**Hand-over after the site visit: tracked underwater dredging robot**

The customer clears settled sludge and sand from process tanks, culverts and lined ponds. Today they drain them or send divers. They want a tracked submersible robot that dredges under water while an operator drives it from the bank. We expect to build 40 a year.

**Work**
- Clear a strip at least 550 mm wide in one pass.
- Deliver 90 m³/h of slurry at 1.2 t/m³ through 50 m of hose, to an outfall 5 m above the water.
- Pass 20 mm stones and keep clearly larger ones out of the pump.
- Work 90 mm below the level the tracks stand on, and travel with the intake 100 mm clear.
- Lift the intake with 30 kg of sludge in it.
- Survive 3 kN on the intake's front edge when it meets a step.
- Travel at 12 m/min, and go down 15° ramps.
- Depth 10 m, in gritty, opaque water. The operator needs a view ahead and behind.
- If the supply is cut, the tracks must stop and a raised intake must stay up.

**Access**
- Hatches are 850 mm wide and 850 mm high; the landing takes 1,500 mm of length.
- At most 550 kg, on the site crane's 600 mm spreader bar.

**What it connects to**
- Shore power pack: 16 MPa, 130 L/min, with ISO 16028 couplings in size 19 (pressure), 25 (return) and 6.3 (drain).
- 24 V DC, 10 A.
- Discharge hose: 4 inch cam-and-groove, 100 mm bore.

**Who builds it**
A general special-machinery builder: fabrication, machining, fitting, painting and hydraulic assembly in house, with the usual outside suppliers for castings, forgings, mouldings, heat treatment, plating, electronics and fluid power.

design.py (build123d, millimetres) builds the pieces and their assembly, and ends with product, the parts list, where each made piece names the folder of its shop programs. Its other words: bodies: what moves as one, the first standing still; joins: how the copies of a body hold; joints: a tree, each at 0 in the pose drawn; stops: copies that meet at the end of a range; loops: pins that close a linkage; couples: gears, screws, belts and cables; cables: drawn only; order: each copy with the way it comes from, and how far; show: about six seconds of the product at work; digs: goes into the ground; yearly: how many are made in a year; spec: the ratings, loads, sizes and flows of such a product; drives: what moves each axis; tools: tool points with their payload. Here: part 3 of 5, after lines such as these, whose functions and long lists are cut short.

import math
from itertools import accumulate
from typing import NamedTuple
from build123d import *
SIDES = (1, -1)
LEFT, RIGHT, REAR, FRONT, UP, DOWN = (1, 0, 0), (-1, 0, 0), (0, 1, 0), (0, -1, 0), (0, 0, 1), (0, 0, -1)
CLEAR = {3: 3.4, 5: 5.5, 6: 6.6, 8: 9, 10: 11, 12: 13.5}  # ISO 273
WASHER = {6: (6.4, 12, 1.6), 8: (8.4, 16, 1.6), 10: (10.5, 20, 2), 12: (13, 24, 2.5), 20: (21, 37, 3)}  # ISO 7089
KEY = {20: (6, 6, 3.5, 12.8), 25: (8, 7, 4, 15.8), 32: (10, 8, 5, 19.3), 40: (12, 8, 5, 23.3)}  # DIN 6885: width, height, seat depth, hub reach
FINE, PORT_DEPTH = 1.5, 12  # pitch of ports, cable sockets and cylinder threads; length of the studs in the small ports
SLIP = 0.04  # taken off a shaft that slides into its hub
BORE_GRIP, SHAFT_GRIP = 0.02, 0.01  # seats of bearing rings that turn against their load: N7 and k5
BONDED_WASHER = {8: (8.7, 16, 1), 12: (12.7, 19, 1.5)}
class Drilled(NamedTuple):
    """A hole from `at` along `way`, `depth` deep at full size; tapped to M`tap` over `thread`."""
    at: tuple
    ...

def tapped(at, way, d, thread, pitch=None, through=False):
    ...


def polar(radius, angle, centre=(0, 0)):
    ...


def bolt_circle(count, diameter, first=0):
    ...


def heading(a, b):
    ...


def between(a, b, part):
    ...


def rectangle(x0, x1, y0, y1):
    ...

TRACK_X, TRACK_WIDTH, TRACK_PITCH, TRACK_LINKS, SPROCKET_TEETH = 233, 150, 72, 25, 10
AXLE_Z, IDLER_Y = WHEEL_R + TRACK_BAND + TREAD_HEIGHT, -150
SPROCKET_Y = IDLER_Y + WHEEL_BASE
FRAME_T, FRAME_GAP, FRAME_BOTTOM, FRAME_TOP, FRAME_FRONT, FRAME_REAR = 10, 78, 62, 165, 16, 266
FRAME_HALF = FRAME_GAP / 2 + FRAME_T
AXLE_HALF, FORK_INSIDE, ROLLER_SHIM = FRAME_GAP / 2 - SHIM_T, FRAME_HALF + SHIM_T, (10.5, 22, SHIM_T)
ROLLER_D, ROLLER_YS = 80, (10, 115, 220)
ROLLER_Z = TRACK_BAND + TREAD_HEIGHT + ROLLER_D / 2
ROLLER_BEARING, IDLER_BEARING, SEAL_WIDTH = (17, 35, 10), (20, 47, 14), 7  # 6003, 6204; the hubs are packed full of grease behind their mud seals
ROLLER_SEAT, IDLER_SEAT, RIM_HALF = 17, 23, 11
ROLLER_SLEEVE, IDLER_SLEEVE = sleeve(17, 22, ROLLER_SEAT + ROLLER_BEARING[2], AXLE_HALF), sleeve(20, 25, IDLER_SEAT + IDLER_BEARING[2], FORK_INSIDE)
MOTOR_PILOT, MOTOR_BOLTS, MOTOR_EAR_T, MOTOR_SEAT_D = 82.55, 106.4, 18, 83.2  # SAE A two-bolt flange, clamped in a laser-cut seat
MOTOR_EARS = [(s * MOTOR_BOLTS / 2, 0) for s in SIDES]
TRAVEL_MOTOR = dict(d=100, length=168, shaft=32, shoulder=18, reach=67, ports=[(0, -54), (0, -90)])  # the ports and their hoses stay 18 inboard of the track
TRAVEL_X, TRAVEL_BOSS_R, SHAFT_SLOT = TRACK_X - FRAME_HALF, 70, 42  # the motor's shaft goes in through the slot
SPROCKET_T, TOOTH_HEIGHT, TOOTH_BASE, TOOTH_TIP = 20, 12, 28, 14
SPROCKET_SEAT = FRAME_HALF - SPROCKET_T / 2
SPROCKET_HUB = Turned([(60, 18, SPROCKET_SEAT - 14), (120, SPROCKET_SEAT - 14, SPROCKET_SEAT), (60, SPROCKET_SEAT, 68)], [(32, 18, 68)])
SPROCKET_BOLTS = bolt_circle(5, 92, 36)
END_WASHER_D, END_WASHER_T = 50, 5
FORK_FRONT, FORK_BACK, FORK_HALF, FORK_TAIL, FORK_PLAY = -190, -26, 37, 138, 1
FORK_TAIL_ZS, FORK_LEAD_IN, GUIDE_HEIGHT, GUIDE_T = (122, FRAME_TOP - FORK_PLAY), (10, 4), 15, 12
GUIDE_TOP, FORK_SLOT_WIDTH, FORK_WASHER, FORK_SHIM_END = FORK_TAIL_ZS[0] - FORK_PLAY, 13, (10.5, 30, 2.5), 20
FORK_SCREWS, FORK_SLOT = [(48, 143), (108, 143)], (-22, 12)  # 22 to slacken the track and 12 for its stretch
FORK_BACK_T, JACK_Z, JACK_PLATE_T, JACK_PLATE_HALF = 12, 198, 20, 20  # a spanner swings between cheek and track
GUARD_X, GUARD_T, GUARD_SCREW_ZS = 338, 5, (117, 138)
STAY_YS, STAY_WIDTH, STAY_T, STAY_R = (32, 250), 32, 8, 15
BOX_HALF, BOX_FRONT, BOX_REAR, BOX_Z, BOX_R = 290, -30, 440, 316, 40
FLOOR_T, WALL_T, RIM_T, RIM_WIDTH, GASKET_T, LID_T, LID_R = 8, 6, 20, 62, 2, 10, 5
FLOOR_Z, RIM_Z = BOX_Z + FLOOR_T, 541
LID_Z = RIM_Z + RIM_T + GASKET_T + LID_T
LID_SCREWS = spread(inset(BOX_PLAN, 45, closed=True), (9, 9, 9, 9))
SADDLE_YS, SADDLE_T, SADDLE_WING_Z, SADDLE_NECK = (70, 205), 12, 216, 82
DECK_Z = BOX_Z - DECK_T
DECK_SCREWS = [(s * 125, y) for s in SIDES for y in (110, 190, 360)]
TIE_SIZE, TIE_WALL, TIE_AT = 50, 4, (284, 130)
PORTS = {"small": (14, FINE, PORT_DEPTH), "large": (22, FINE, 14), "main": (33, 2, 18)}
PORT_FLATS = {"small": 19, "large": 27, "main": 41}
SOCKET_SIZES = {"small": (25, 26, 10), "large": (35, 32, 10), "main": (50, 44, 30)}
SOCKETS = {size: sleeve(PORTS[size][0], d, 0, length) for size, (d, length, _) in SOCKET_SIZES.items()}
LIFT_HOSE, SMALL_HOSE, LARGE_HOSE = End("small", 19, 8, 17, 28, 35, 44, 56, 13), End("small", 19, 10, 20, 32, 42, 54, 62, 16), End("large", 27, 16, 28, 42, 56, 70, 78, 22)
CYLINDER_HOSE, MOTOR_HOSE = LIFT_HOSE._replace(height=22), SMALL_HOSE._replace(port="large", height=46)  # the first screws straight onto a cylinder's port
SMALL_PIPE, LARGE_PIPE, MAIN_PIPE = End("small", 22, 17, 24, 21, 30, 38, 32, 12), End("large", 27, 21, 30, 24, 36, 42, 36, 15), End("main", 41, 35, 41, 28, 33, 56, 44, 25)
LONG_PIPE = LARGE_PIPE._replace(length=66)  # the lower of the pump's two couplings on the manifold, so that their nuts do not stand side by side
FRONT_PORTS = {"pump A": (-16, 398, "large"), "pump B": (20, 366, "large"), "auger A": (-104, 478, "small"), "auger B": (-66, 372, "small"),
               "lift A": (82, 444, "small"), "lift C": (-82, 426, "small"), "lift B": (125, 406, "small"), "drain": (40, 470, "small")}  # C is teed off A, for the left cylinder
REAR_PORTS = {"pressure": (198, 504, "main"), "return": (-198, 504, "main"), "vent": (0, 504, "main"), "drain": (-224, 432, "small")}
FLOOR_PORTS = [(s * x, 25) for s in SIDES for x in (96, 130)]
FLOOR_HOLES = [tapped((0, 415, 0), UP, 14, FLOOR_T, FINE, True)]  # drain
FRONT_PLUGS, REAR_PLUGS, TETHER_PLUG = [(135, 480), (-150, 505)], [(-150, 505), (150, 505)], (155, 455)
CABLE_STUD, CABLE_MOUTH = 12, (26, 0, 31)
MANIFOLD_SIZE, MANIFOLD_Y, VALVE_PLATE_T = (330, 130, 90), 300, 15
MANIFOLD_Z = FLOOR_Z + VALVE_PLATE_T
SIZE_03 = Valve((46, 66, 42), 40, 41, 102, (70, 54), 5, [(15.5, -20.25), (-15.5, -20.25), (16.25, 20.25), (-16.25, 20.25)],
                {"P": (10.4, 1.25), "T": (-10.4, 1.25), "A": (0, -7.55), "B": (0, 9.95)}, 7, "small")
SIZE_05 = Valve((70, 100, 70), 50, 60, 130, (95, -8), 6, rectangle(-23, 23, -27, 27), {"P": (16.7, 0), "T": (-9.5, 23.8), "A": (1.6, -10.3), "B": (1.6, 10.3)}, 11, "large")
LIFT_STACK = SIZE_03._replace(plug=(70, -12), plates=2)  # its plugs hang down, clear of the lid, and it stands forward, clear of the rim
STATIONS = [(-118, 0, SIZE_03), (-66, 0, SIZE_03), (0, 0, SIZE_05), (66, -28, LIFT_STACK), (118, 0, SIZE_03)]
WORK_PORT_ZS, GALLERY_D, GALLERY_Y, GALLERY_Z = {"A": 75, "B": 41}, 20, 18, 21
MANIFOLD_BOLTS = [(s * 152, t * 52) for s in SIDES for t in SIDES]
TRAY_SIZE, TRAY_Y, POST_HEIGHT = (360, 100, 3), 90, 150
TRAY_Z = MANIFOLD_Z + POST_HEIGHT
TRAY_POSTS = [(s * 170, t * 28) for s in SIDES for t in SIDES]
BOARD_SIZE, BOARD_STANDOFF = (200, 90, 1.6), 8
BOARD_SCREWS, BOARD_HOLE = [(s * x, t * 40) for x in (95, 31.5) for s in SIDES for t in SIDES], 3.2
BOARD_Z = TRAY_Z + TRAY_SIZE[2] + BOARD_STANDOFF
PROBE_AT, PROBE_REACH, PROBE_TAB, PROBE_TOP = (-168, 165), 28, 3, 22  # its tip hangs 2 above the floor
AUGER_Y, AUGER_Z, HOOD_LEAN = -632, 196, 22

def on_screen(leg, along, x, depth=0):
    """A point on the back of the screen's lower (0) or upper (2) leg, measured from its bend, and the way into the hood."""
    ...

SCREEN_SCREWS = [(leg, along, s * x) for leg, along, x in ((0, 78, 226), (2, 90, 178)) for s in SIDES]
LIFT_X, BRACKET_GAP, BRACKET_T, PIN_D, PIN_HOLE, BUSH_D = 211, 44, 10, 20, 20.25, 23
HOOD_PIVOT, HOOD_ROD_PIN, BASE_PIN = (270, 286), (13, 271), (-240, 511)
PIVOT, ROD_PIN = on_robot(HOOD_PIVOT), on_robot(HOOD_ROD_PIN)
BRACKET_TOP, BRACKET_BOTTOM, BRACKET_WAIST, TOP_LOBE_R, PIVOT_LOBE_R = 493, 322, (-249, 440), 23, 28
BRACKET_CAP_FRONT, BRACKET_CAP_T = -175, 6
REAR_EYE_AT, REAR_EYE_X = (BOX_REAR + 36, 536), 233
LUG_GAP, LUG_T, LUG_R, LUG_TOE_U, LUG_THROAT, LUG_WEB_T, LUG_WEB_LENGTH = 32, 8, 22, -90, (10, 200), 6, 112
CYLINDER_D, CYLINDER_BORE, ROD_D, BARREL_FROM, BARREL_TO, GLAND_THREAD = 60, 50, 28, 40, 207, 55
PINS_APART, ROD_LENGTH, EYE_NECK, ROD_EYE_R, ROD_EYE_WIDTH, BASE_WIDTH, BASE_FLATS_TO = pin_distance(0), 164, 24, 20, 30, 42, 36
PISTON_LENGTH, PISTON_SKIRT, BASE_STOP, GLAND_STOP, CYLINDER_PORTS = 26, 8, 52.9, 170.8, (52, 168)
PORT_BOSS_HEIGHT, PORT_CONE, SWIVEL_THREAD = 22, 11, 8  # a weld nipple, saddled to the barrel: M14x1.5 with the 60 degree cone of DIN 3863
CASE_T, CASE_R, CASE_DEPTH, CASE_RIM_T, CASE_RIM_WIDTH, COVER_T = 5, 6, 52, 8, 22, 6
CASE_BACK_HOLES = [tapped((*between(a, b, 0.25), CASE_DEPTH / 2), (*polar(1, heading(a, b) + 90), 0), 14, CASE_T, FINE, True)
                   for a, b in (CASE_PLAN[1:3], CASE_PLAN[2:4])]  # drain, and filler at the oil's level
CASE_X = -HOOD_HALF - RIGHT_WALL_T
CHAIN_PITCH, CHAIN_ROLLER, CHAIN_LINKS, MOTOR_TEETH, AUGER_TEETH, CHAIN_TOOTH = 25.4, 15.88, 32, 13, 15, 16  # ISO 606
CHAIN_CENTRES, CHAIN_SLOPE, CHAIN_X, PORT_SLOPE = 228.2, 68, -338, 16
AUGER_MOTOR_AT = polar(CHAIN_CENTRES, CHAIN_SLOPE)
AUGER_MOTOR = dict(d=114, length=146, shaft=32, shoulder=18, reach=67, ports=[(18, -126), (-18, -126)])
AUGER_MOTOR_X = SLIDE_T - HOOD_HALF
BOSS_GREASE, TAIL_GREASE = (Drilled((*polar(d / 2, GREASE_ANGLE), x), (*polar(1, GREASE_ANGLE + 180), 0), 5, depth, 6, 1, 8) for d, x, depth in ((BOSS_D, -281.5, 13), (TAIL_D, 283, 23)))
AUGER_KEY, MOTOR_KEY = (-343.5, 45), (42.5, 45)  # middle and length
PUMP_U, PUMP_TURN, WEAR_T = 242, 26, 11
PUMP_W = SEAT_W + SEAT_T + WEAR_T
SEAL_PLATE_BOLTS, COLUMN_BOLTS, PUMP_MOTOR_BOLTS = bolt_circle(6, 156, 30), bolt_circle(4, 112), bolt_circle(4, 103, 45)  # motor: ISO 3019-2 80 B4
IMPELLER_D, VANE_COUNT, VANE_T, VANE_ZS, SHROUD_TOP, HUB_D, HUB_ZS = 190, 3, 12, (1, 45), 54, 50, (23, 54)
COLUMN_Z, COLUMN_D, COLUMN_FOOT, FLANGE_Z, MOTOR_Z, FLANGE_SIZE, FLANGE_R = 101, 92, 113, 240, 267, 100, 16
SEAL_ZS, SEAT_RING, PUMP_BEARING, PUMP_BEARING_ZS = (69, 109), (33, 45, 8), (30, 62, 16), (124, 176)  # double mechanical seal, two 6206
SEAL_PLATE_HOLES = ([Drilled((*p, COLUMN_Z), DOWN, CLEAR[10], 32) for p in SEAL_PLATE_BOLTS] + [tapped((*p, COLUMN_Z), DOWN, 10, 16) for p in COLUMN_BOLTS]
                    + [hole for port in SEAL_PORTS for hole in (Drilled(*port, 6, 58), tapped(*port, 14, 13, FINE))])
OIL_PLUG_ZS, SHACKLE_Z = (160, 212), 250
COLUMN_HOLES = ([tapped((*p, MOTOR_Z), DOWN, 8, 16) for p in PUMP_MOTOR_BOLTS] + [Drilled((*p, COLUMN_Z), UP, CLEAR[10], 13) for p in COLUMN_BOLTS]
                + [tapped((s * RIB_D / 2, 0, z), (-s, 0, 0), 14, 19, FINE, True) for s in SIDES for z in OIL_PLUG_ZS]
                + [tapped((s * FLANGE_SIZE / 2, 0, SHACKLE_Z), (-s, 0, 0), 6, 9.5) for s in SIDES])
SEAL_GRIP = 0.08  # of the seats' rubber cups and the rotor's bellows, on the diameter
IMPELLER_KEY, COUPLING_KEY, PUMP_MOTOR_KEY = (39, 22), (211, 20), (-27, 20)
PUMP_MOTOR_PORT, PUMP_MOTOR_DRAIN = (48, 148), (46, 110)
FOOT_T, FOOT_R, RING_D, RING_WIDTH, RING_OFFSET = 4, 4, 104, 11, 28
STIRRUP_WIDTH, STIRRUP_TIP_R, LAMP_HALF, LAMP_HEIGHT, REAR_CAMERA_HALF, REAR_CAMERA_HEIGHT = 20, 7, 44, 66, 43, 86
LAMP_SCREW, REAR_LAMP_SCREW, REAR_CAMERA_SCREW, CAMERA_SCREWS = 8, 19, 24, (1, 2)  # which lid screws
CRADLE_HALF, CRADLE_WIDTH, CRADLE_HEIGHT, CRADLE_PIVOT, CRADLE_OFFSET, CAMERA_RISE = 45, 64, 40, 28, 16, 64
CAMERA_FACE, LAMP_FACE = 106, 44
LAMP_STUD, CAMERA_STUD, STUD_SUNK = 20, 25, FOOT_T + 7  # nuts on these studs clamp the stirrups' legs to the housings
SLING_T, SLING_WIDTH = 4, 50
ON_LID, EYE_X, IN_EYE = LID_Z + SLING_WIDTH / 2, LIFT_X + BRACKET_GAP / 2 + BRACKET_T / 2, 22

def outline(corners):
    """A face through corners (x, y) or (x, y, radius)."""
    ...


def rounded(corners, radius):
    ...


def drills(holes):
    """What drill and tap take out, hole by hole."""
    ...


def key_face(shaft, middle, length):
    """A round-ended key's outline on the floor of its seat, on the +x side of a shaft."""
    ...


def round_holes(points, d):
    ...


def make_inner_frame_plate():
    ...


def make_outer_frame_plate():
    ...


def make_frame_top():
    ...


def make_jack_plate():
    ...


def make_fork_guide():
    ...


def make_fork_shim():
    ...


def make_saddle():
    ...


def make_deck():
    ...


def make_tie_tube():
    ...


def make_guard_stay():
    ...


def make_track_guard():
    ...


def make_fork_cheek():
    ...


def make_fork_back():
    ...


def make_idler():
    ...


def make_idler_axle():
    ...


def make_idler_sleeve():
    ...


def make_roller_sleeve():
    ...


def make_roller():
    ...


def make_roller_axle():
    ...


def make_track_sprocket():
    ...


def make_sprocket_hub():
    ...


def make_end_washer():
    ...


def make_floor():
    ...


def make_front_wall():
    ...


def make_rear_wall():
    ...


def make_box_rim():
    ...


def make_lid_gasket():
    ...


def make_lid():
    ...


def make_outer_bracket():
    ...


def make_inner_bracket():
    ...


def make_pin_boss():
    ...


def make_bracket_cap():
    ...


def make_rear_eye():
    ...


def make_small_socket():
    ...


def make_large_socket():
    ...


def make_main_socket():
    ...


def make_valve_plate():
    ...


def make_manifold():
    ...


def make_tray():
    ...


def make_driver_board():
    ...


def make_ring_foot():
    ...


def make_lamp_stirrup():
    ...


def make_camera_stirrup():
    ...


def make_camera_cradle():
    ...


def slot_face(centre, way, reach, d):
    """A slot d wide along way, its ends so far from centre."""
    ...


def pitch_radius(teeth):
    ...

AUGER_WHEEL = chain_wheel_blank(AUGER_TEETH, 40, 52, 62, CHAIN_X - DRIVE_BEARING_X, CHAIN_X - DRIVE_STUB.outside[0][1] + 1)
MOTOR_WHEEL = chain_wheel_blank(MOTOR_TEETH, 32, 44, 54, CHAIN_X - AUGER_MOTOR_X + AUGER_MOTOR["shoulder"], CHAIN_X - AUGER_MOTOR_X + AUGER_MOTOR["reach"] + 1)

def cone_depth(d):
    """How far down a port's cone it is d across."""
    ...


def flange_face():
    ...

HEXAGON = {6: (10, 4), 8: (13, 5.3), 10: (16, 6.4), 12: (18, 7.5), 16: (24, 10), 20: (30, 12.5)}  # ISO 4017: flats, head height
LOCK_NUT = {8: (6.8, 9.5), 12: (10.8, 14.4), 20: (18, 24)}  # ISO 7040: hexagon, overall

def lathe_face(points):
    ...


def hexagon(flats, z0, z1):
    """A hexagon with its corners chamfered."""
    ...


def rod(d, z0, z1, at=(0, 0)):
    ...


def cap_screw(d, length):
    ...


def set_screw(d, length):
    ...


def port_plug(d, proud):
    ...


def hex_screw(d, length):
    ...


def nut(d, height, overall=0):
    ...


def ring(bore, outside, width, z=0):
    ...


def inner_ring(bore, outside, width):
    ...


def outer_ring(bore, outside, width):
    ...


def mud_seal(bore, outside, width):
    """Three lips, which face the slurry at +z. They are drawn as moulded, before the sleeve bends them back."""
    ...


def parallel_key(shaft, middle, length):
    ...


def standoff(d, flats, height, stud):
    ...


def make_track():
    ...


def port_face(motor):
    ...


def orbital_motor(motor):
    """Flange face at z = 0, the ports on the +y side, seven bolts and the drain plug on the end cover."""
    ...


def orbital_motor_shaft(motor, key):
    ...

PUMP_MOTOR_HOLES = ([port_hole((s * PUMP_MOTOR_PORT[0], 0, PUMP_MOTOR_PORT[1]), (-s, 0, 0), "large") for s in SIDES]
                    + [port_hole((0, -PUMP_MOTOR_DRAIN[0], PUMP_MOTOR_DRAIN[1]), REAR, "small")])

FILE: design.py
def make_pump_motor():
    half, port_z = PUMP_MOTOR_PORT
    with BuildPart() as part:
        extrude(flange_face(), 12)
        revolve(lathe_face([(0, -7), (39.95, -7), (39.95, 0), (38, 12), (38, 80, 20), (41, 100), (41, 112), (46, 113), (46, 142), (45, 143), (46, 144), (46, 152, 3), (0, 152)]), Axis.Z)
        extrude([Plane.XY.offset(112) * outline(rectangle(s * 29, s * 50, t * 22, t * 50)) for s in SIDES for t in SIDES], 20, dir=UP, mode=Mode.SUBTRACT)  # notches for the end cover's bolts
        add(drills([Drilled((*polar(46, 270 + s * 28), z), (*polar(1, 90 + s * 28), 0), 2.5, 2) for s in SIDES for z in (119, 138)]), mode=Mode.SUBTRACT)
        extrude(Plane.XY.offset(port_z - 18) * outline(rounded(rectangle(-half, half, -22, 22), 3)), 40)
        add(Solid.make_cylinder(14, PUMP_MOTOR_DRAIN[0], Plane((0, 0, PUMP_MOTOR_DRAIN[1]), z_dir=FRONT)))
        add([rod(13, 150, 159, p) for p in bolt_circle(4, 72, 90) if abs(p[1]) > 30])
        add([rod(CLEAR[8], 0, 12, p) for p in PUMP_MOTOR_BOLTS] + drills(PUMP_MOTOR_HOLES) + [rod(26.4, -7, 20)], mode=Mode.SUBTRACT)
    return part.part


def make_pump_motor_shaft():
    with BuildPart() as part:
        add([rod(26, -10.5, 19.8), rod(20 - SLIP, -40, 0)])
        extrude(key_face(20, *PUMP_MOTOR_KEY), KEY[20][1], mode=Mode.SUBTRACT)
    return part.part


def make_seal_spring_unit():
    (z0, z1), r = SEAL_ZS, (PUMP_BEARING[0] + SHAFT_GRIP - SEAL_GRIP) / 2
    with BuildPart() as part:
        revolve(lathe_face([(r, z0), (22, z0), (22, z0 + 9), (20, z0 + 9), (20, z1 - 9), (22, z1 - 9), (22, z1), (r, z1)]), Axis.Z)
    return part.part


def ferrule(end, plane):
    """A crimped sleeve whose mouth lies in plane."""
    r, length = end.grip_d / 2, end.grip_length
    return plane * Solid.revolve(lathe_face([(0, 0), (r, 0), (r, 4 - length), (end.neck / 2 + 2, -length), (0, -length)]), 360, Axis.Z)


def swept(d, path):
    return Solid.sweep(Face(Wire.make_circle(d / 2, Plane(path @ 0, z_dir=path % 0))), path)


def elbow_path(end, start):
    height, bend = end.height, 1.2 * end.neck
    return Wire([Edge.make_line((0, 0, start), (0, 0, height - bend)), Edge.make_tangent_arc((0, 0, height - bend), UP, (bend, 0, height)), Edge.make_line((bend, 0, height), (end.reach, 0, height))])


def make_cylinder_elbow():
    """Its swivel nut draws the tube's nose into the port's cone; the port's face is z = 0."""
    end = CYLINDER_HOSE
    path = elbow_path(end, -cone_depth(end.neck))
    with BuildPart() as part:
        add(hexagon(end.flats, -SWIVEL_THREAD, 7))
        add(rod(PORTS[end.port][0], -SWIVEL_THREAD, 1), mode=Mode.SUBTRACT)
        add([swept(end.neck, path), ferrule(end, Plane(path @ 1, z_dir=path % 1))])
        add(swept(0.6 * end.neck, path), mode=Mode.SUBTRACT)
    return part.part


def hose_end(end, elbow=False, tee=False):
    """Port adaptor, swivel nut, tube and ferrule; the port's face is z = 0, and an elbow turns toward +x."""
    (thread, _, stud), adaptor = PORTS[end.port], PORT_FLATS[end.port]
    flats, height, reach = end.flats, end.height, end.reach
    paths = [elbow_path(end, -stud) if elbow else Wire([Edge.make_line((0, 0, -stud), (0, 0, height + reach if tee else end.length))])]
    if tee:
        paths.append(Wire([Edge.make_line((0, 0, height), (reach, 0, height))]))
    pipe = lambda d: [swept(d, path) for path in paths]
    with BuildPart() as part:
        add([rod(thread, -stud, 0), hexagon(adaptor, 0, adaptor / 3), rod(flats - 5, 0, adaptor / 2), hexagon(flats, adaptor / 2, adaptor / 2 + 0.8 * flats)])
        add(pipe(end.neck)[:1] + [ferrule(end, Plane(path @ 1, z_dir=path % 1)) for path in paths])
        if tee:
            add([hexagon(flats - 2, height - 9, height + 10), pipe(end.neck)[1]])
        add(pipe(0.6 * end.neck)[:1] + pipe(0.5 * end.neck)[1:], mode=Mode.SUBTRACT)
    return part.part


def pipe_end(end, elbow=False, tee=False):
    """Stud, body and union nuts; the port's face is z = 0, and an elbow turns toward +x."""
    (thread, _, stud), bore = PORTS[end.port], 0.78 * end.line_d
    top = end.height + end.reach if tee else end.height + 0.8 * end.neck if elbow else end.length
    legs = [(Plane.XY, top)] * (not elbow) + [(Plane((0, 0, end.height), z_dir=LEFT), end.reach)] * (elbow or tee)
    with BuildPart() as part:
        add([rod(thread, -stud, 0), hexagon(end.flats, 0, end.flats / 3), rod(end.neck + 2 * elbow, 0, top)])
        for plane, reach in legs:
            add([plane * rod(end.neck - 1, 0, reach), plane * hexagon(end.grip_d, reach - end.grip_length, reach)])
        add([rod(bore, -stud, end.height + 0.6 * bore if elbow else top)] + [plane * rod(bore - 0.4, 0, reach) for plane, reach in legs], mode=Mode.SUBTRACT)
    return part.part


NEEDLE_REACH, NEEDLE_AT = 140, 120


def make_needle_valve():
    """In-line throttle with a check valve for the way back, on a pipe nipple; its knob points along +x."""
    knob = Plane((0, 0, NEEDLE_AT), z_dir=LEFT)
    with BuildPart() as part:
        add([rod(14, -PORT_DEPTH, NEEDLE_AT), hexagon(19, 0, 8)])
        with Locations((0, 0, NEEDLE_AT)):
            Box(24, 24, 2 * (NEEDLE_REACH - NEEDLE_AT))
        add([knob * hexagon(17, 12, 19), knob * rod(12, 12, 28), knob * rod(22, 26, 31), knob * rod(8, 28, 40), knob * rod(32, 38, 48)])
        add([rod(7, -PORT_DEPTH, NEEDLE_REACH), rod(14, NEEDLE_REACH - PORT_DEPTH - 3, NEEDLE_REACH)], mode=Mode.SUBTRACT)
    return part.part


def quick_coupling(size, flats, nose, length, bore):
    thread, _, stud = PORTS[size]
    with BuildPart() as part:
        add([rod(thread, -stud, 0), hexagon(flats, 0, length / 2), rod(nose, length / 2, length)])
        add([ring(0.85 * nose, nose, 4, 0.7 * length), rod(bore, -stud, length)], mode=Mode.SUBTRACT)
    return part.part


def make_vent_valve():
    """It opens outward only; the button in its face lets off what is left before the lid is unscrewed."""
    thread, _, stud = PORTS["main"]
    with BuildPart() as part:
        add([rod(thread, -stud, 0), hexagon(41, 0, 14), rod(40, 14, 34), rod(12, 34, 38)])
        add([rod(25, -stud, 10)] + [rod(8, 28, 34, p) for p in bolt_circle(6, 27)], mode=Mode.SUBTRACT)
    return part.part


def make_cable_socket():
    with BuildPart() as part:
        add([rod(16, -CABLE_STUD, 20), hexagon(19, 0, 6)])
        add([rod(2.5, 10, 20, p) for p in bolt_circle(4, 7)], mode=Mode.SUBTRACT)
    return part.part


def make_cable_plug():
    """Locking sleeve and moulded head, on the socket's axis; the lead leaves along +x."""
    reach, _, height = CABLE_MOUTH
    with BuildPart() as part:
        revolve(lathe_face([(8, 8), (11, 8), (11, 23), (9, 23), (9, height + 9, 4), (0, height + 9), (0, 20), (8, 20)]), Axis.Z)
        add(Solid.make_cone(6.5, 5, reach, Plane((0, 0, height), z_dir=LEFT)))
    return part.part


def make_tether_socket():
    with BuildPart() as part:
        add([rod(16, -CABLE_STUD, 0), hexagon(27, 0, 8), rod(25, 8, 36)])
        add([rod(2.5, 24, 36, p) for p in bolt_circle(9, 17) + bolt_circle(3, 7)], mode=Mode.SUBTRACT)
    return part.part


def valve_block(valve, length, height=None):
    """A valve's body, or without a height a sandwich plate for it."""
    with BuildPart() as part:
        with BuildSketch():
            RectangleRounded(valve.body[0], length, 3)
            add(round_holes(valve.bolts, CLEAR[valve.screw]), mode=Mode.SUBTRACT)
        extrude(amount=height or valve.sandwich)
    return part.part


def solenoid_valve(valve, coils):
    _, length, height = valve.body
    with BuildPart() as part:
        add(valve_block(valve, length, height))
        for s in coils:
            add(Solid.make_cylinder(valve.coil_d / 2, valve.coil_reach - length / 2, Plane((0, s * length / 2, height / 2), z_dir=(0, s, 0))))
            with Locations((0, s * valve.plug[0], valve.plug[1])):
                Box(26, 28, 30)
    return part.part


def make_leak_probe():
    with BuildPart() as part:
        extrude(slot_face((0, 0), 0, (0, PROBE_REACH), 16).cut(*round_holes([(0, 0)], CLEAR[6])), PROBE_TAB, dir=UP)
        add([rod(12, 7 - VALVE_PLATE_T, PROBE_TOP, (PROBE_REACH, 0)), Solid.make_cone(5, 0.5, 5, Plane((PROBE_REACH, 0, 7 - VALVE_PLATE_T), z_dir=DOWN))])
    return part.part


def pivot_holes(half):
    return [tapped((s * half, 0, 0), (-s, 0, 0), 6, 9) for s in SIDES]


def looking_forward(front, z=0):
    """z of this frame runs rearward from the face of a lamp or camera."""
    return Plane((0, -front, z), x_dir=LEFT, z_dir=REAR)


CAMERA_FRAME, LAMP_FRAME, REAR_CAMERA_FRAME = looking_forward(CAMERA_FACE, CAMERA_RISE), looking_forward(LAMP_FACE), looking_forward(38)
CAMERA_LENGTH, LAMP_LENGTH, REAR_CAMERA_LENGTH, WINDOW_D, LAMP_WINDOW_D, WINDOW_T = 150, 64, 76, 76, 62, 5


def make_front_camera():
    seam = lambda r, z: [(r, z - 0.6), (r - 0.7, z), (r, z + 0.6)]
    shell = [(0, 3 + WINDOW_T), (WINDOW_D / 2, 3 + WINDOW_T), (WINDOW_D / 2, 2), (42, 0), (47, 0), (47, 1.2), (51, 1.2), (55, 5), *seam(55, 14), (55, 32), (54, 33), (52, 33),
             *seam(52, 112), (52, 120), (56, 120), (56, 126), (65, 126), *seam(65, 135), (65, 144, 2), (40, CAMERA_LENGTH), (0, CAMERA_LENGTH)]
    with BuildPart() as part:
        add(CAMERA_FRAME * Solid.revolve(lathe_face(shell), 360, Axis.Z))
        add([CAMERA_FRAME * rod(6, 123, 127, p) for p in bolt_circle(8, 121, 22.5)])
        extrude(Plane.YZ * outline([(-12, -10, 6), (12, -10, 6), (12, 40), (-12, 40)]), CRADLE_HALF - FOOT_T, both=True)
        add(drills(pivot_holes(CRADLE_HALF - FOOT_T)), mode=Mode.SUBTRACT)
    return part.part


def small_housing(frame, d, length, bezel, span):
    shell = [(0, 2 + WINDOW_T), (LAMP_WINDOW_D / 2, 2 + WINDOW_T), (LAMP_WINDOW_D / 2, 1), (33, 0), (bezel / 2, 0, 1), (bezel / 2, 6), (bezel / 2 - 0.6, 6.5), (bezel / 2, 7), (bezel / 2, 12), (d / 2, 12, 3), (d / 2, length, 3), (0, length)]
    with BuildPart() as part:
        add(frame * Solid.revolve(lathe_face(shell), 360, Axis.Z))
        Cylinder(6, 2 * (span - FOOT_T), rotation=(0, 90, 0))
        add([frame * rod(6, 11, 14, p) for p in bolt_circle(4, bezel - 13, 45)])
        add([frame * ring(7, 8.5, 1, 0).moved(Location(p)) for p in bolt_circle(4, bezel - 13, 45)] + [frame * rod(3, 0, 2, p) for p in bolt_circle(4, bezel - 13, 45)], mode=Mode.SUBTRACT)
        add(drills(pivot_holes(span - FOOT_T)), mode=Mode.SUBTRACT)
    return part.part


def make_lamp():
    return small_housing(LAMP_FRAME, 76, LAMP_LENGTH, 96, LAMP_HALF)


def make_rear_camera():
    return small_housing(REAR_CAMERA_FRAME, 64, REAR_CAMERA_LENGTH, 92, REAR_CAMERA_HALF)


def disc(d, thick):
    with BuildPart() as part:
        add(rod(d, 0, thick))
    return part.part


def make_eye_screw():
    with BuildPart() as part:
        add([rod(6, -8, 0), rod(14, 0, 3)])
        extrude(lathe_face([(-7, 3), (7, 3), (9, 23, 7), (-9, 23, 7)]), 5, both=True)
        with Locations((0, 0, 14)):
            Cylinder(4.2, 12, rotation=(90, 0, 0), mode=Mode.SUBTRACT)
    return part.part


def make_shackle():
    path = Wire([Edge.make_line((0, 9, -5), (0, 9, -76)), Edge.make_tangent_arc((0, 9, -76), DOWN, (0, -9, -76)), Edge.make_line((0, -9, -76), (0, -9, -5))])
    with BuildPart() as part:
        add(Solid.sweep(Face(Wire.make_circle(3.9, Plane(path @ 0))), path))
        with Locations((0, 9, 0), (0, -9, 0)):
            Cylinder(9, 8, rotation=(90, 0, 0))
        Cylinder(4.2, 30, rotation=(90, 0, 0), mode=Mode.SUBTRACT)
    return part.part


def sling(rows):
    sections = []
    for before, (*at, width), after in zip(rows[-1:] + rows, rows, rows[1:] + rows[:1]):
        along = Vector(*after[:2], 0 if at[2] < ON_LID + 7 and width == SLING_WIDTH else after[2] - before[2]) - Vector(before[:2])
        plane = Plane(at, x_dir=along.cross(Vector(UP)), z_dir=along)
        sections.append([plane.from_local_coords(p) for p in rectangle(-SLING_T / 2, SLING_T / 2, -width / 2, width / 2)])
    runs = [0, *accumulate(math.dist(a[:3], b[:3]) for a, b in zip(rows, rows[1:] + rows[:1]))]
    rails = [Edge.make_spline(list(points), periodic=True, parameters=runs) for points in zip(*sections)]
    with BuildPart() as part:
        add(Solid(Shell([Face.make_surface_from_curves(a, b) for a, b in zip(rails, rails[1:] + rails[:1])])))
    return part.part


CHAIN_LEAN = math.degrees(math.asin((pitch_radius(AUGER_TEETH) - pitch_radius(MOTOR_TEETH)) / CHAIN_CENTRES))

def chain_rollers():
    """Each roller's (u, w), round the auger's sprocket first."""
    straight = CHAIN_CENTRES * math.cos(math.radians(CHAIN_LEAN)) / CHAIN_PITCH
    wheels = [((0, 0), AUGER_TEETH, CHAIN_SLOPE + 90 - CHAIN_LEAN, 180 + 2 * CHAIN_LEAN), (AUGER_MOTOR_AT, MOTOR_TEETH, CHAIN_SLOPE - 90 + CHAIN_LEAN, 180 - 2 * CHAIN_LEAN)]
    rollers, start = [], 0
    for centre, teeth, angle, wrap in wheels:
        on_wheel = teeth * wrap / 360
        for k in range(math.ceil(start), min(math.ceil(start + on_wheel + straight), CHAIN_LINKS)):
            seat = angle + min(k - start, on_wheel) * 360 / teeth
            rollers.append(polar(max(k - start - on_wheel, 0) * CHAIN_PITCH, seat + 90, polar(pitch_radius(teeth), seat, centre)))
        start += on_wheel + straight
    return rollers


def make_chain():
    rollers = chain_rollers()
    inner, outer = ([polar(10.5, heading(before, after) + 90 * s, p) for before, p, after in zip(rollers[-1:] + rollers, rollers, rollers[1:] + rollers[:1])] for s in SIDES)
    plates = outline(outer).cut(outline(inner)).face()
    with BuildPart() as part:
        extrude([Plane.XY.offset(z) * plates for z in (-8.5, CHAIN_TOOTH + 0.5)], 8, dir=UP)
        extrude([Plane.XY.offset(-1) * roller for roller in round_holes(rollers, CHAIN_ROLLER)], CHAIN_TOOTH + 2, dir=UP)
    return part.part


# ================================================================ where the pieces go
def frame(origin, z, x=None):
    return Location(Plane(origin, x_dir=x, z_dir=z))


def side_plate(*xs):
    """For a piece drawn in (y, z) that fills the room between two x."""
    return frame((min(xs), 0, 0), LEFT, REAR)


def cross_plate(y, x=0):
    """For a piece drawn in (x, z) whose back lies at y."""
    return frame((x, y, 0), FRONT, LEFT)


def up(z, turn=0):
    return Location((0, 0, z), (0, 0, turn))


def down(z):
    return Location((0, 0, z), (180, 0, 0))


def at_points(place, points, z, way=up):
    return [place * Pos(*p) * way(z) for p in points]


def point_of(place, point):
    return tuple((place * Pos(*point)).position)


def way_of(place, way):
    return tuple((place * Pos(*way)).position - place.position)


TRACK_XS = [s * TRACK_X for s in SIDES]
TRAVEL = [frame((s * TRAVEL_X, SPROCKET_Y, AXLE_Z), (s, 0, 0), (0, s, 0)) for s in SIDES]
IDLERS = [frame((s * TRACK_X, IDLER_Y, AXLE_Z), (s, 0, 0)) for s in SIDES]
ROLLERS = [frame((s * TRACK_X, y, ROLLER_Z), (s, 0, 0)) for s in SIDES for y in ROLLER_YS]
FORK_CLAMPS = [frame((x + t * (FORK_INSIDE + FRAME_T), y, z), (t, 0, 0)) for x in TRACK_XS for t in SIDES for y, z in FORK_SCREWS]
GUARD_SCREWS = [frame((s * (GUARD_X + GUARD_T), y, z), (s, 0, 0)) for s in SIDES for y in STAY_YS for z in GUARD_SCREW_ZS]


def both_ends(places, z):
    return [place * way for place in places for way in (up(z), down(-z))]


HOOD = Location((0, AUGER_Y, AUGER_Z), (-HOOD_LEAN, 0, 0))
HOOD_SIDE = HOOD * side_plate(0)
HOOD_UP, HOOD_BACK = way_of(HOOD, UP), way_of(HOOD, REAR)
PUMP = HOOD * Location((0, PUMP_U, PUMP_W), (0, 0, PUMP_TURN))
PUMP_MOTOR = PUMP * up(MOTOR_Z)
SHACKLES = [PUMP * Pos(s * (FLANGE_SIZE / 2 + 14), 0, SHACKLE_Z) for s in SIDES]


def hood_plate(s, x, thick):
    return HOOD * side_plate(s * x, s * (x + thick))


def hood_strip(x, start, slope, side):
    """For a flat bar that runs from start along slope, its thickness to the left (1) or right (-1)."""
    return HOOD * frame((x, *start), (0, *polar(1, slope + 90 * side)), (0, *polar(1, slope)))


def outward_right(x, centre, angle):
    return HOOD * frame((x, *centre), RIGHT, (0, *polar(1, angle)))


AUGER_PHASE = heading((0, 0), chain_rollers()[0])
MOTOR_PHASE = heading(AUGER_MOTOR_AT, min(chain_rollers(), key=lambda p: -math.hypot(*p)))
AUGER_AXLE = HOOD_SIDE * up(0, AUGER_PHASE)
AUGER_DRIVE = outward_right(AUGER_MOTOR_X, AUGER_MOTOR_AT, PORT_SLOPE + 90)
AUGER_ROTOR = outward_right(AUGER_MOTOR_X, AUGER_MOTOR_AT, MOTOR_PHASE)
CHAIN_WHEELS = [outward_right(CHAIN_X, (0, 0), AUGER_PHASE), outward_right(CHAIN_X, AUGER_MOTOR_AT, MOTOR_PHASE)]
CASE_BAND = HOOD_SIDE * up(CASE_X - CASE_DEPTH)
CASE_RIM_X = CASE_X - CASE_DEPTH - CASE_RIM_T
COVER_X = CASE_RIM_X - GASKET_T - COVER_T
SCREEN_FIXINGS = [HOOD_SIDE * frame(*on_screen(*screw)) for screw in SCREEN_SCREWS]

LIFT_XS = [s * LIFT_X for s in SIDES]
STROKE_WAY = (0, *polar(1, heading(BASE_PIN, ROD_PIN)))
CYLINDERS = [frame((x, *BASE_PIN), STROKE_WAY, LEFT) for x in LIFT_XS]
RODS = [place * up(PINS_APART - EYE_NECK - ROD_LENGTH) for place in CYLINDERS]
BRACKET_HALF, LUG_HALF = BRACKET_GAP / 2 + BRACKET_T, LUG_GAP / 2 + LUG_T
BRACKET_PINS = [frame((s * LIFT_X, *pin), (s, 0, 0)) for pin in (PIVOT, BASE_PIN) for s in SIDES]
ROD_PINS = [frame((x, *ROD_PIN), LEFT) for x in LIFT_XS]
PORT_BOSSES = [place * frame((0, -CYLINDER_D / 2, z), FRONT, UP) for place in CYLINDERS for z in CYLINDER_PORTS]

MANIFOLD = Pos(0, MANIFOLD_Y, MANIFOLD_Z)
SANDWICHES = [MANIFOLD * Pos(x, y, MANIFOLD_SIZE[2]) for x, y, _ in STATIONS]
VALVES = [place * up(valve.plates * valve.sandwich) for place, (*_, valve) in zip(SANDWICHES, STATIONS)]
TRAVEL_VALVES, (AUGER_VALVE, PUMP_VALVE, LIFT_VALVE) = VALVES[::4], VALVES[1:4]
TRAY, PROBE = Pos(0, TRAY_Y, TRAY_Z), Pos(*PROBE_AT, MANIFOLD_Z)
FRONT_SOCKETS = {name: frame((x, BOX_FRONT - SOCKET_SIZES[size][2], z), REAR) for name, (x, z, size) in FRONT_PORTS.items()}
REAR_SOCKETS = {name: frame((x, BOX_REAR + SOCKET_SIZES[size][2], z), FRONT) for name, (x, z, size) in REAR_PORTS.items()}
FLOOR_SOCKETS = [Pos(*p, BOX_Z + (FLOOR_T - SOCKET_SIZES["small"][1]) / 2) for p in FLOOR_PORTS]
SOCKETS_OF = {size: [FRONT_SOCKETS[n] for n, p in FRONT_PORTS.items() if p[2] == size] + [REAR_SOCKETS[n] for n, p in REAR_PORTS.items() if p[2] == size] for size in SOCKETS}
CABLE_SOCKETS = [frame((x, BOX_FRONT, z), FRONT, UP) for x, z in FRONT_PLUGS] + [frame((x, BOX_REAR, z), REAR, UP) for x, z in REAR_PLUGS]
TETHER_SOCKET = frame((TETHER_PLUG[0], BOX_REAR, TETHER_PLUG[1]), REAR)
NEEDLE_VALVE = frame(point_of(FRONT_SOCKETS["auger A"], (0, 0, 0)), FRONT, UP)

LAMP_FOOT = Pos(*LID_SCREWS[LAMP_SCREW], LID_Z) * Pos(0, -RING_OFFSET)
REAR_FOOT, REAR_LAMP_FOOT = (Pos(*LID_SCREWS[k], LID_Z) * Rot(0, 0, 180) * Pos(0, -RING_OFFSET) for k in (REAR_CAMERA_SCREW, REAR_LAMP_SCREW))
CRADLE = Pos(*between(*(LID_SCREWS[k] for k in CAMERA_SCREWS), 0.5), LID_Z) * Pos(0, -CRADLE_OFFSET)
LAMP, REAR_LAMP, REAR_CAMERA, CAMERA = LAMP_FOOT * up(FOOT_T + LAMP_HEIGHT), REAR_LAMP_FOOT * up(FOOT_T + LAMP_HEIGHT), REAR_FOOT * up(FOOT_T + REAR_CAMERA_HEIGHT), CRADLE * up(CRADLE_PIVOT)
CAMERA_EYE, LAMP_EYE, REAR_LAMP_EYE, REAR_EYE = CAMERA * CAMERA_FRAME.location, LAMP * LAMP_FRAME.location, REAR_LAMP * LAMP_FRAME.location, REAR_CAMERA * REAR_CAMERA_FRAME.location
FOOT_SCREWS = (LAMP_SCREW, REAR_LAMP_SCREW, REAR_CAMERA_SCREW, *CAMERA_SCREWS)
LAMP_PIVOTS, REAR_LAMP_PIVOTS, REAR_PIVOTS, TILT_SCREWS = ([place * frame((s * half, 0, 0), (s, 0, 0)) for s in SIDES]
                                                            for place, half in ((LAMP, LAMP_HALF), (REAR_LAMP, LAMP_HALF), (REAR_CAMERA, REAR_CAMERA_HALF), (CAMERA, CRADLE_HALF)))
LAMP_PIVOTS += REAR_LAMP_PIVOTS


def fitting(place, point, way, toward=None):
    """A hose end in a port of place; an elbow turns toward a way of the robot."""
    axis = Vector(way_of(place, way))
    return frame(point_of(place, point), axis, toward and Vector(toward) - axis * axis.dot(Vector(toward)))


def plugging(place, holes):
    return [fitting(place, h.at, tuple(-v for v in h.way)) for h in holes]


def outside(socket, toward=None):
    return fitting(socket, (0, 0, 0), DOWN, toward)


def inside(socket, toward=None, size="small"):
    return fitting(socket, (0, 0, SOCKET_SIZES[size][1]), UP, toward)


def work_port(station, port):
    x, _, valve = STATIONS[station]
    return fitting(MANIFOLD, (x + valve.ports[port][0], -MANIFOLD_SIZE[1] / 2, WORK_PORT_ZS[port]), FRONT)


OIL_PLUGS = plugging(PUMP, [h for h in COLUMN_HOLES + SEAL_PLATE_HOLES if h.tap == 14]) + plugging(CASE_BAND, CASE_BACK_HOLES)
GREASE_NIPPLES = plugging(HOOD_SIDE, [BOSS_GREASE, TAIL_GREASE])
TRACK_LINES = [f"{side} track {port}" for side in ("left", "right") for port in "AB"]
SMALL_ELBOWS = {
    **{f"{line} below": outside(socket, REAR) for line, socket in zip(TRACK_LINES, FLOOR_SOCKETS)},
    "needle valve": fitting(NEEDLE_VALVE, (0, 0, NEEDLE_REACH), UP, (0.4, 0, -1)),
    "pump drain": fitting(PUMP_MOTOR, (0, -PUMP_MOTOR_DRAIN[0], PUMP_MOTOR_DRAIN[1]), FRONT, way_of(PUMP, (0.72, 0, -0.7))),
}
MOTOR_ELBOWS = {
    **{f"{line} motor": fitting(place, (0, port_face(TRAVEL_MOTOR), z), REAR, FRONT) for line, (place, (_, z)) in zip(TRACK_LINES, [(m, p) for m in TRAVEL for p in TRAVEL_MOTOR["ports"][::-1]])},
    **{f"auger {port} motor": fitting(AUGER_DRIVE, (x, port_face(AUGER_MOTOR), z), REAR, (1, 0, 0.4)) for port, (x, z) in zip("AB", AUGER_MOTOR["ports"])},
}
LIFT_ELBOWS = {"lift A": outside(FRONT_SOCKETS["lift A"], RIGHT), "lift C": outside(FRONT_SOCKETS["lift C"], LEFT)}
CYLINDER_ELBOWS = {
    "left base": fitting(PORT_BOSSES[0], (0, 0, PORT_BOSS_HEIGHT), UP, (-0.05, 1, 0)),
    "left rod": fitting(PORT_BOSSES[1], (0, 0, PORT_BOSS_HEIGHT), UP, (-1, 0.6, 0)),
    "right base": fitting(PORT_BOSSES[2], (0, 0, PORT_BOSS_HEIGHT), UP, (0.05, 1, 0)),
    "right rod": fitting(PORT_BOSSES[3], (0, 0, PORT_BOSS_HEIGHT), UP, (1, 0.6, 0)),
}
LARGE_ELBOWS = {f"pump {port} motor": fitting(PUMP_MOTOR, (s * PUMP_MOTOR_PORT[0], 0, PUMP_MOTOR_PORT[1]), (s, 0, 0), way_of(PUMP, (0, -0.45, -1))) for port, s in zip("BA", SIDES)}
SMALL_ENDS = {f"{name} outside": outside(FRONT_SOCKETS[name]) for name in ("auger B", "drain")}
LARGE_ENDS = {f"pump {port} outside": outside(FRONT_SOCKETS[f"pump {port}"]) for port in "AB"}
TEES = {"lift B": outside(FRONT_SOCKETS["lift B"], RIGHT)}
SMALL_PIPE_ENDS = {
    **{f"{name} {port} valve": work_port(station, port) for name, station in (("right track", 0), ("auger", 1), ("lift", 3), ("left track", 4)) for port in "AB"},
    **{f"{name} inside": inside(FRONT_SOCKETS[name]) for name in ("auger A", "auger B", "lift B", "drain")},
    "drain rear": inside(REAR_SOCKETS["drain"]),
}
PIPE_ELBOWS = {**{f"{line} inside": inside(socket, REAR) for line, socket in zip(TRACK_LINES, FLOOR_SOCKETS)}, "lift C inside": inside(FRONT_SOCKETS["lift C"], LEFT)}
PIPE_TEES = {"lift A inside": inside(FRONT_SOCKETS["lift A"], RIGHT)}
LONG_PIPE_ENDS = {"pump B valve": work_port(2, "B")}
LARGE_PIPE_ENDS = {"pump A valve": work_port(2, "A"), **{f"pump {port} inside": inside(FRONT_SOCKETS[f"pump {port}"], size="large") for port in "AB"}}
MAIN_ELBOWS = {name: fitting(MANIFOLD, (s * MANIFOLD_SIZE[0] / 2, -s * GALLERY_Y, GALLERY_Z), (s, 0, 0), (0, *polar(1, lean))) for name, s, lean in (("pressure", 1, 90), ("return", -1, 100))}
MAIN_PIPE_ENDS = {f"{name} rear": inside(REAR_SOCKETS[name], size="main") for name in MAIN_ELBOWS}
FITTINGS = {"Lift elbow": (LIFT_HOSE, LIFT_ELBOWS), "Hose tee": (LIFT_HOSE, TEES), "Cylinder elbow": (CYLINDER_HOSE, CYLINDER_ELBOWS),
            "Motor elbow": (MOTOR_HOSE, MOTOR_ELBOWS), "Small elbow": (SMALL_HOSE, SMALL_ELBOWS), "Small hose end": (SMALL_HOSE, SMALL_ENDS),
            "Large elbow": (LARGE_HOSE, LARGE_ELBOWS), "Large hose end": (LARGE_HOSE, LARGE_ENDS), "Small pipe end": (SMALL_PIPE, SMALL_PIPE_ENDS), "Pipe elbow": (SMALL_PIPE, PIPE_ELBOWS),
            "Pipe tee": (SMALL_PIPE, PIPE_TEES), "Large pipe end": (LARGE_PIPE, LARGE_PIPE_ENDS), "Long pipe end": (LONG_PIPE, LONG_PIPE_ENDS),
            "Main elbow": (MAIN_PIPE, MAIN_ELBOWS), "Main pipe end": (MAIN_PIPE, MAIN_PIPE_ENDS)}
TRAVEL_END = SPROCKET_HUB.outside[-1][2]


def placed(piece, places):
    return [place * piece for place in places]


if __name__ == "__main__":
    washer = {d: ring(*sizes) for d, sizes in WASHER.items()}
    assembly = Compound(children=[
        *placed(make_deck(), [up(DECK_Z)]),  # Deck
        *placed(make_saddle(), [cross_plate(y + SADDLE_T) for y in SADDLE_YS]),  # Saddle
        *placed(make_frame_top(), [Pos(x, FRAME_FRONT) * up(FRAME_TOP, 90) for x in TRACK_XS]),  # Frame top
        *placed(make_inner_frame_plate(), [side_plate(s * TRAVEL_X, s * (TRAVEL_X + FRAME_T)) for s in SIDES]),  # Inner frame plate
        *placed(make_outer_frame_plate(), [side_plate(s * (TRACK_X + FRAME_GAP / 2), s * (TRACK_X + FRAME_HALF)) for s in SIDES]),  # Outer frame plate
        *placed(make_jack_plate(), [cross_plate(FRAME_FRONT + JACK_PLATE_T, x) for x in TRACK_XS]),  # Jack plate
        *placed(make_fork_guide(), [side_plate(x + t * FRAME_HALF, x + t * (FRAME_HALF + GUIDE_T)) * Pos(FRAME_FRONT, GUIDE_TOP - GUIDE_HEIGHT / 2) for x in TRACK_XS for t in SIDES]),  # Fork guide
        *placed(make_tie_tube(), [frame((0, *TIE_AT), LEFT, REAR)]),  # Tie tube
        *placed(make_guard_stay(), [frame((0, y, 0), (0, -s, 0), (s, 0, 0)) for s in SIDES for y in STAY_YS]),  # Guard stay
        *placed(make_track_guard(), [side_plate(s * GUARD_X, s * (GUARD_X + GUARD_T)) for s in SIDES]),  # Track guard
        *placed(washer[8], GUARD_SCREWS),  # Guard washer
        *placed(cap_screw(8, 16), [p * up(WASHER[8][2]) for p in GUARD_SCREWS]),  # Guard screw
        *placed(make_track(), [Pos(x, 0) for x in TRACK_XS]),  # Track
        *placed(make_roller(), ROLLERS),  # Roller
        *placed(make_roller_axle(), ROLLERS),  # Roller axle
        *placed(inner_ring(*ROLLER_BEARING), both_ends(ROLLERS, ROLLER_SEAT)),  # Roller bearing inner
        *placed(outer_ring(*ROLLER_BEARING), both_ends(ROLLERS, ROLLER_SEAT)),  # Roller bearing outer
        *placed(make_roller_sleeve(), both_ends(ROLLERS, 0)),  # Roller sleeve
        *placed(mud_seal(ROLLER_SLEEVE.outside[0][0], ROLLER_BEARING[1], SEAL_WIDTH), both_ends(ROLLERS, ROLLER_SEAT + ROLLER_BEARING[2] + 0.5)),  # Roller seal
        *placed(ring(*ROLLER_SHIM), both_ends(ROLLERS, AXLE_HALF)),  # Roller shim
        *placed(hex_screw(10, 25), both_ends(ROLLERS, FRAME_HALF)),  # Roller screw
        *placed(make_fork_cheek(), [side_plate(x + t * FORK_INSIDE, x + t * (FORK_INSIDE + FRAME_T)) for x in TRACK_XS for t in SIDES]),  # Fork cheek
        *placed(make_fork_back(), [cross_plate(FORK_BACK, x) for x in TRACK_XS]),  # Fork back
        *placed(make_fork_shim(), [side_plate(x + t * FRAME_HALF, x + t * FORK_INSIDE) for x in TRACK_XS for t in SIDES]),  # Fork shim
        *placed(ring(*FORK_WASHER), FORK_CLAMPS),  # Fork washer
        *placed(hex_screw(10, 25), [p * up(FORK_WASHER[2]) for p in FORK_CLAMPS]),  # Fork screw
        *placed(hex_screw(16, 60), [frame((x, FORK_BACK + HEXAGON[16][1], JACK_Z), FRONT, LEFT) for x in TRACK_XS]),  # Jack screw
        *placed(nut(16, 8), [frame((x, FRAME_FRONT, JACK_Z), FRONT, LEFT) for x in TRACK_XS]),  # Jack nut
        *placed(make_idler(), IDLERS),  # Idler
        *placed(make_idler_axle(), IDLERS),  # Idler axle
        *placed(inner_ring(*IDLER_BEARING), both_ends(IDLERS, IDLER_SEAT)),  # Idler bearing inner
        *placed(outer_ring(*IDLER_BEARING), both_ends(IDLERS, IDLER_SEAT)),  # Idler bearing outer
        *placed(make_idler_sleeve(), both_ends(IDLERS, 0)),  # Idler sleeve
        *placed(mud_seal(IDLER_SLEEVE.outside[0][0], IDLER_BEARING[1], SEAL_WIDTH), both_ends(IDLERS, IDLER_SEAT + IDLER_BEARING[2] + 0.5)),  # Idler seal
        *placed(hex_screw(12, 150), [p * down(-FORK_INSIDE - FRAME_T) for p in IDLERS]),  # Idler bolt
        *placed(washer[12], [p * up(FORK_INSIDE + FRAME_T) for p in IDLERS]),  # Idler washer
        *placed(nut(12, *LOCK_NUT[12]), [p * up(FORK_INSIDE + FRAME_T + WASHER[12][2]) for p in IDLERS]),  # Idler nut
        *placed(orbital_motor(TRAVEL_MOTOR), TRAVEL),  # Travel motor
        *placed(orbital_motor_shaft(TRAVEL_MOTOR, MOTOR_KEY), TRAVEL),  # Travel motor shaft
        *placed(parallel_key(32, *MOTOR_KEY), TRAVEL),  # Travel key
        *placed(hex_screw(12, 45), [q for p in TRAVEL for q in at_points(p, MOTOR_EARS, FRAME_T)]),  # Motor screw
        *placed(nut(12, *LOCK_NUT[12]), [q for p in TRAVEL for q in at_points(p, MOTOR_EARS, -MOTOR_EAR_T, down)]),  # Motor nut
        *placed(make_sprocket_hub(), TRAVEL),  # Sprocket hub
        *placed(make_track_sprocket(), [p * up(SPROCKET_SEAT) for p in TRAVEL]),  # Track sprocket
        *placed(cap_screw(10, 35), [q for p in TRAVEL for q in at_points(p, SPROCKET_BOLTS, SPROCKET_SEAT + SPROCKET_T)]),  # Sprocket screw
        *placed(make_end_washer(), (shaft_ends := [p * up(TRAVEL_END) for p in TRAVEL] + [p * up(w.bore[0][2]) for p, w in zip(CHAIN_WHEELS, (AUGER_WHEEL, MOTOR_WHEEL))] + [PUMP * down(HUB_ZS[0])])),  # End washer
        *placed(hex_screw(8, 20), [p * up(END_WASHER_T) for p in shaft_ends]),  # End screw

        *placed(make_floor(), [up(BOX_Z)]),  # Floor
        *placed(make_front_wall(), [up(0)]),  # Front wall
        *placed(make_rear_wall(), [up(0)]),  # Rear wall
        *placed(make_box_rim(), [up(RIM_Z)]),  # Box rim
        *placed(make_lid_gasket(), [up(RIM_Z + RIM_T)]),  # Lid gasket
        *placed(make_lid(), [up(LID_Z - LID_T)]),  # Lid
        *placed(cap_screw(8, 20), [Pos(*p, LID_Z) for k, p in enumerate(LID_SCREWS) if k not in FOOT_SCREWS]),  # Lid screw
        *placed(cap_screw(8, 25), [Pos(*LID_SCREWS[k], LID_Z + FOOT_T) for k in FOOT_SCREWS]),  # Foot screw
        *placed(ring(*BONDED_WASHER[12]), at_points(up(0), DECK_SCREWS, FLOOR_Z)),  # Sealing washer
        *placed(cap_screw(12, 25), at_points(up(0), DECK_SCREWS, FLOOR_Z + BONDED_WASHER[12][2])),  # Deck screw
        *placed(make_outer_bracket(), [side_plate(s * (LIFT_X + BRACKET_GAP / 2), s * (LIFT_X + BRACKET_HALF)) for s in SIDES]),  # Outer bracket
        *placed(make_inner_bracket(), [side_plate(s * (LIFT_X - BRACKET_GAP / 2), s * (LIFT_X - BRACKET_HALF)) for s in SIDES]),  # Inner bracket
        *placed(make_pin_boss(), [p * up(BRACKET_HALF) for p in BRACKET_PINS[2:]]),  # Pin boss
        *placed(make_bracket_cap(), [Pos(x, BRACKET_CAP_FRONT) * up(BRACKET_TOP - BRACKET_CAP_T, 90) for x in LIFT_XS]),  # Bracket cap
        *placed(make_rear_eye(), [side_plate(s * REAR_EYE_X, s * (REAR_EYE_X + BRACKET_T)) for s in SIDES]),  # Rear eye
        *placed(make_small_socket(), SOCKETS_OF["small"] + FLOOR_SOCKETS),  # Small socket
        *placed(make_large_socket(), SOCKETS_OF["large"]),  # Large socket
        *placed(make_main_socket(), SOCKETS_OF["main"]),  # Main socket
        *placed(port_plug(14, 5), plugging(up(BOX_Z), FLOOR_HOLES)),  # Drain plug
        *placed(make_vent_valve(), [outside(REAR_SOCKETS["vent"])]),  # Vent valve
        *placed(make_valve_plate(), [up(FLOOR_Z)]),  # Valve plate
        *placed(make_manifold(), [MANIFOLD]),  # Manifold
        *placed(cap_screw(8, 100), at_points(MANIFOLD, MANIFOLD_BOLTS, MANIFOLD_SIZE[2])),  # Manifold screw
        *placed(port_plug(22, 1), [fitting(MANIFOLD, (-s * MANIFOLD_SIZE[0] / 2, -s * GALLERY_Y, GALLERY_Z), (-s, 0, 0)) for s in SIDES]),  # Gallery plug
        *placed(valve_block(SIZE_03, 110), SANDWICHES[::4]),  # Counterbalance valve
        *placed(valve_block(SIZE_03, 120), SANDWICHES[1:2]),  # Relief valve

        *placed(valve_block(SIZE_05, 120), SANDWICHES[2:3]),  # Flow valve
        *placed(valve_block(SIZE_03, 110), SANDWICHES[3:4]),  # Holding valve
        *placed(valve_block(SIZE_03, 100), [LIFT_VALVE * up(-SIZE_03.sandwich)]),  # Port relief valve
        *placed(solenoid_valve(SIZE_03, SIDES), TRAVEL_VALVES),  # Travel valve
        *placed(solenoid_valve(SIZE_03, SIDES), [AUGER_VALVE]),  # Reversing valve
        *placed(solenoid_valve(LIFT_STACK, SIDES), [LIFT_VALVE]),  # Lift valve
        *placed(solenoid_valve(SIZE_05, [-1]), [PUMP_VALVE]),  # Pump valve
        *placed(cap_screw(5, 90), [q for p in (*TRAVEL_VALVES, AUGER_VALVE) for q in at_points(p, SIZE_03.bolts, SIZE_03.body[2])]),  # Valve screw
        *placed(cap_screw(5, 130), at_points(LIFT_VALVE, SIZE_03.bolts, SIZE_03.body[2])),  # Lift valve screw
        *placed(cap_screw(6, 130), at_points(PUMP_VALVE, SIZE_05.bolts, SIZE_05.body[2])),  # Pump valve screw
        *placed(standoff(6, 10, POST_HEIGHT, 10), at_points(TRAY, TRAY_POSTS, -POST_HEIGHT)),  # Tray post
        *placed(make_tray(), [TRAY]),  # Tray
        *placed(cap_screw(6, 12), at_points(TRAY, TRAY_POSTS, TRAY_SIZE[2])),  # Tray screw
        *placed(standoff(3, 5.5, BOARD_STANDOFF, 5), at_points(TRAY, BOARD_SCREWS, TRAY_SIZE[2])),  # Board standoff
        *placed(make_driver_board(), [Pos(0, TRAY_Y, BOARD_Z)]),  # Driver board
        *placed(cap_screw(3, 6), at_points(Pos(0, TRAY_Y), BOARD_SCREWS, BOARD_Z + BOARD_SIZE[2])),  # Board screw
        *placed(make_leak_probe(), [PROBE]),  # Leak probe
        *placed(cap_screw(6, 12), [PROBE * up(PROBE_TAB)]),  # Probe screw
        *placed(make_cable_socket(), CABLE_SOCKETS),  # Cable socket
        *placed(make_cable_plug(), CABLE_SOCKETS),  # Cable plug
        *placed(make_tether_socket(), [TETHER_SOCKET]),  # Tether socket
        *placed(quick_coupling("main", 41, 30, 84, 19), [outside(REAR_SOCKETS["pressure"])]),  # Tether coupling
        *placed(quick_coupling("main", 46, 55, 104, 25), [outside(REAR_SOCKETS["return"])]),  # Return coupling
        *placed(quick_coupling("small", 19, 16, 38, 6), [outside(REAR_SOCKETS["drain"])]),  # Drain coupling
        *placed(make_needle_valve(), [NEEDLE_VALVE]),  # Needle valve
        *placed(hose_end(SMALL_HOSE, elbow=True), SMALL_ELBOWS.values()),  # Small elbow
        *placed(hose_end(LARGE_HOSE, elbow=True), LARGE_ELBOWS.values()),  # Large elbow
        *placed(hose_end(SMALL_HOSE), SMALL_ENDS.values()),  # Small hose end
        *placed(hose_end(LARGE_HOSE), LARGE_ENDS.values()),  # Large hose end
        *placed(hose_end(LIFT_HOSE, elbow=True), LIFT_ELBOWS.values()),  # Lift elbow
        *placed(make_cylinder_elbow(), CYLINDER_ELBOWS.values()),  # Cylinder elbow
        *placed(hose_end(MOTOR_HOSE, elbow=True), MOTOR_ELBOWS.values()),  # Motor elbow
        *placed(hose_end(LIFT_HOSE, tee=True), TEES.values()),  # Hose tee
        *placed(pipe_end(SMALL_PIPE), SMALL_PIPE_ENDS.values()),  # Small pipe end
        *placed(pipe_end(SMALL_PIPE, elbow=True), PIPE_ELBOWS.values()),  # Pipe elbow
        *placed(pipe_end(SMALL_PIPE, tee=True), PIPE_TEES.values()),  # Pipe tee
        *placed(pipe_end(LARGE_PIPE), LARGE_PIPE_ENDS.values()),  # Large pipe end
        *placed(pipe_end(LONG_PIPE), LONG_PIPE_ENDS.values()),  # Long pipe end
        *placed(pipe_end(MAIN_PIPE, elbow=True), MAIN_ELBOWS.values()),  # Main elbow
        *placed(pipe_end(MAIN_PIPE), MAIN_PIPE_ENDS.values()),  # Main pipe end

        *placed(make_ring_foot(), [LAMP_FOOT, REAR_FOOT, REAR_LAMP_FOOT]),  # Ring foot
        *placed(make_lamp_stirrup(), [foot * up(FOOT_T) * cross_plate(0) for foot in (LAMP_FOOT, REAR_LAMP_FOOT)]),  # Lamp stirrup
        *placed(make_camera_stirrup(), [REAR_FOOT * up(FOOT_T) * cross_plate(0)]),  # Camera stirrup
        *placed(make_camera_cradle(), [CRADLE * cross_plate(0)]),  # Camera cradle
        *placed(cap_screw(6, 10), TILT_SCREWS),  # Tilt screw
        *placed(set_screw(6, LAMP_STUD), [p * up(LAMP_STUD - STUD_SUNK) for p in LAMP_PIVOTS]),  # Lamp stud
        *placed(set_screw(6, CAMERA_STUD), [p * up(CAMERA_STUD - STUD_SUNK) for p in REAR_PIVOTS]),  # Camera stud
        *placed(nut(6, 5.2), LAMP_PIVOTS + REAR_PIVOTS),  # Tilt nut
        *placed(make_lamp(), [LAMP, REAR_LAMP]),  # Lamp
        *placed(disc(LAMP_WINDOW_D, WINDOW_T), [eye * up(2) for eye in (LAMP_EYE, REAR_LAMP_EYE)]),  # Lamp window
        *placed(disc(16, 1.5), [p for eye in (LAMP_EYE, REAR_LAMP_EYE) for p in at_points(eye, bolt_circle(6, 42), 0.5)]),  # Lamp lens
        *placed(make_front_camera(), [CAMERA]),  # Front camera
        *placed(disc(WINDOW_D, WINDOW_T), [CAMERA_EYE * up(3)]),  # Camera window
        *placed(ring(29, 35, 2), [CAMERA_EYE * up(1)]),  # Camera lens ring
        *placed(disc(14, 1.5), [CAMERA_EYE * up(1.5)]),  # Camera lens
        *placed(ring(7, 15, 2), at_points(CAMERA_EYE, bolt_circle(4, 56, -16), 1)),  # Camera emitter
        *placed(make_rear_camera(), [REAR_CAMERA]),  # Rear camera
        *placed(disc(LAMP_WINDOW_D, WINDOW_T), [REAR_EYE * up(2)]),  # Rear camera window
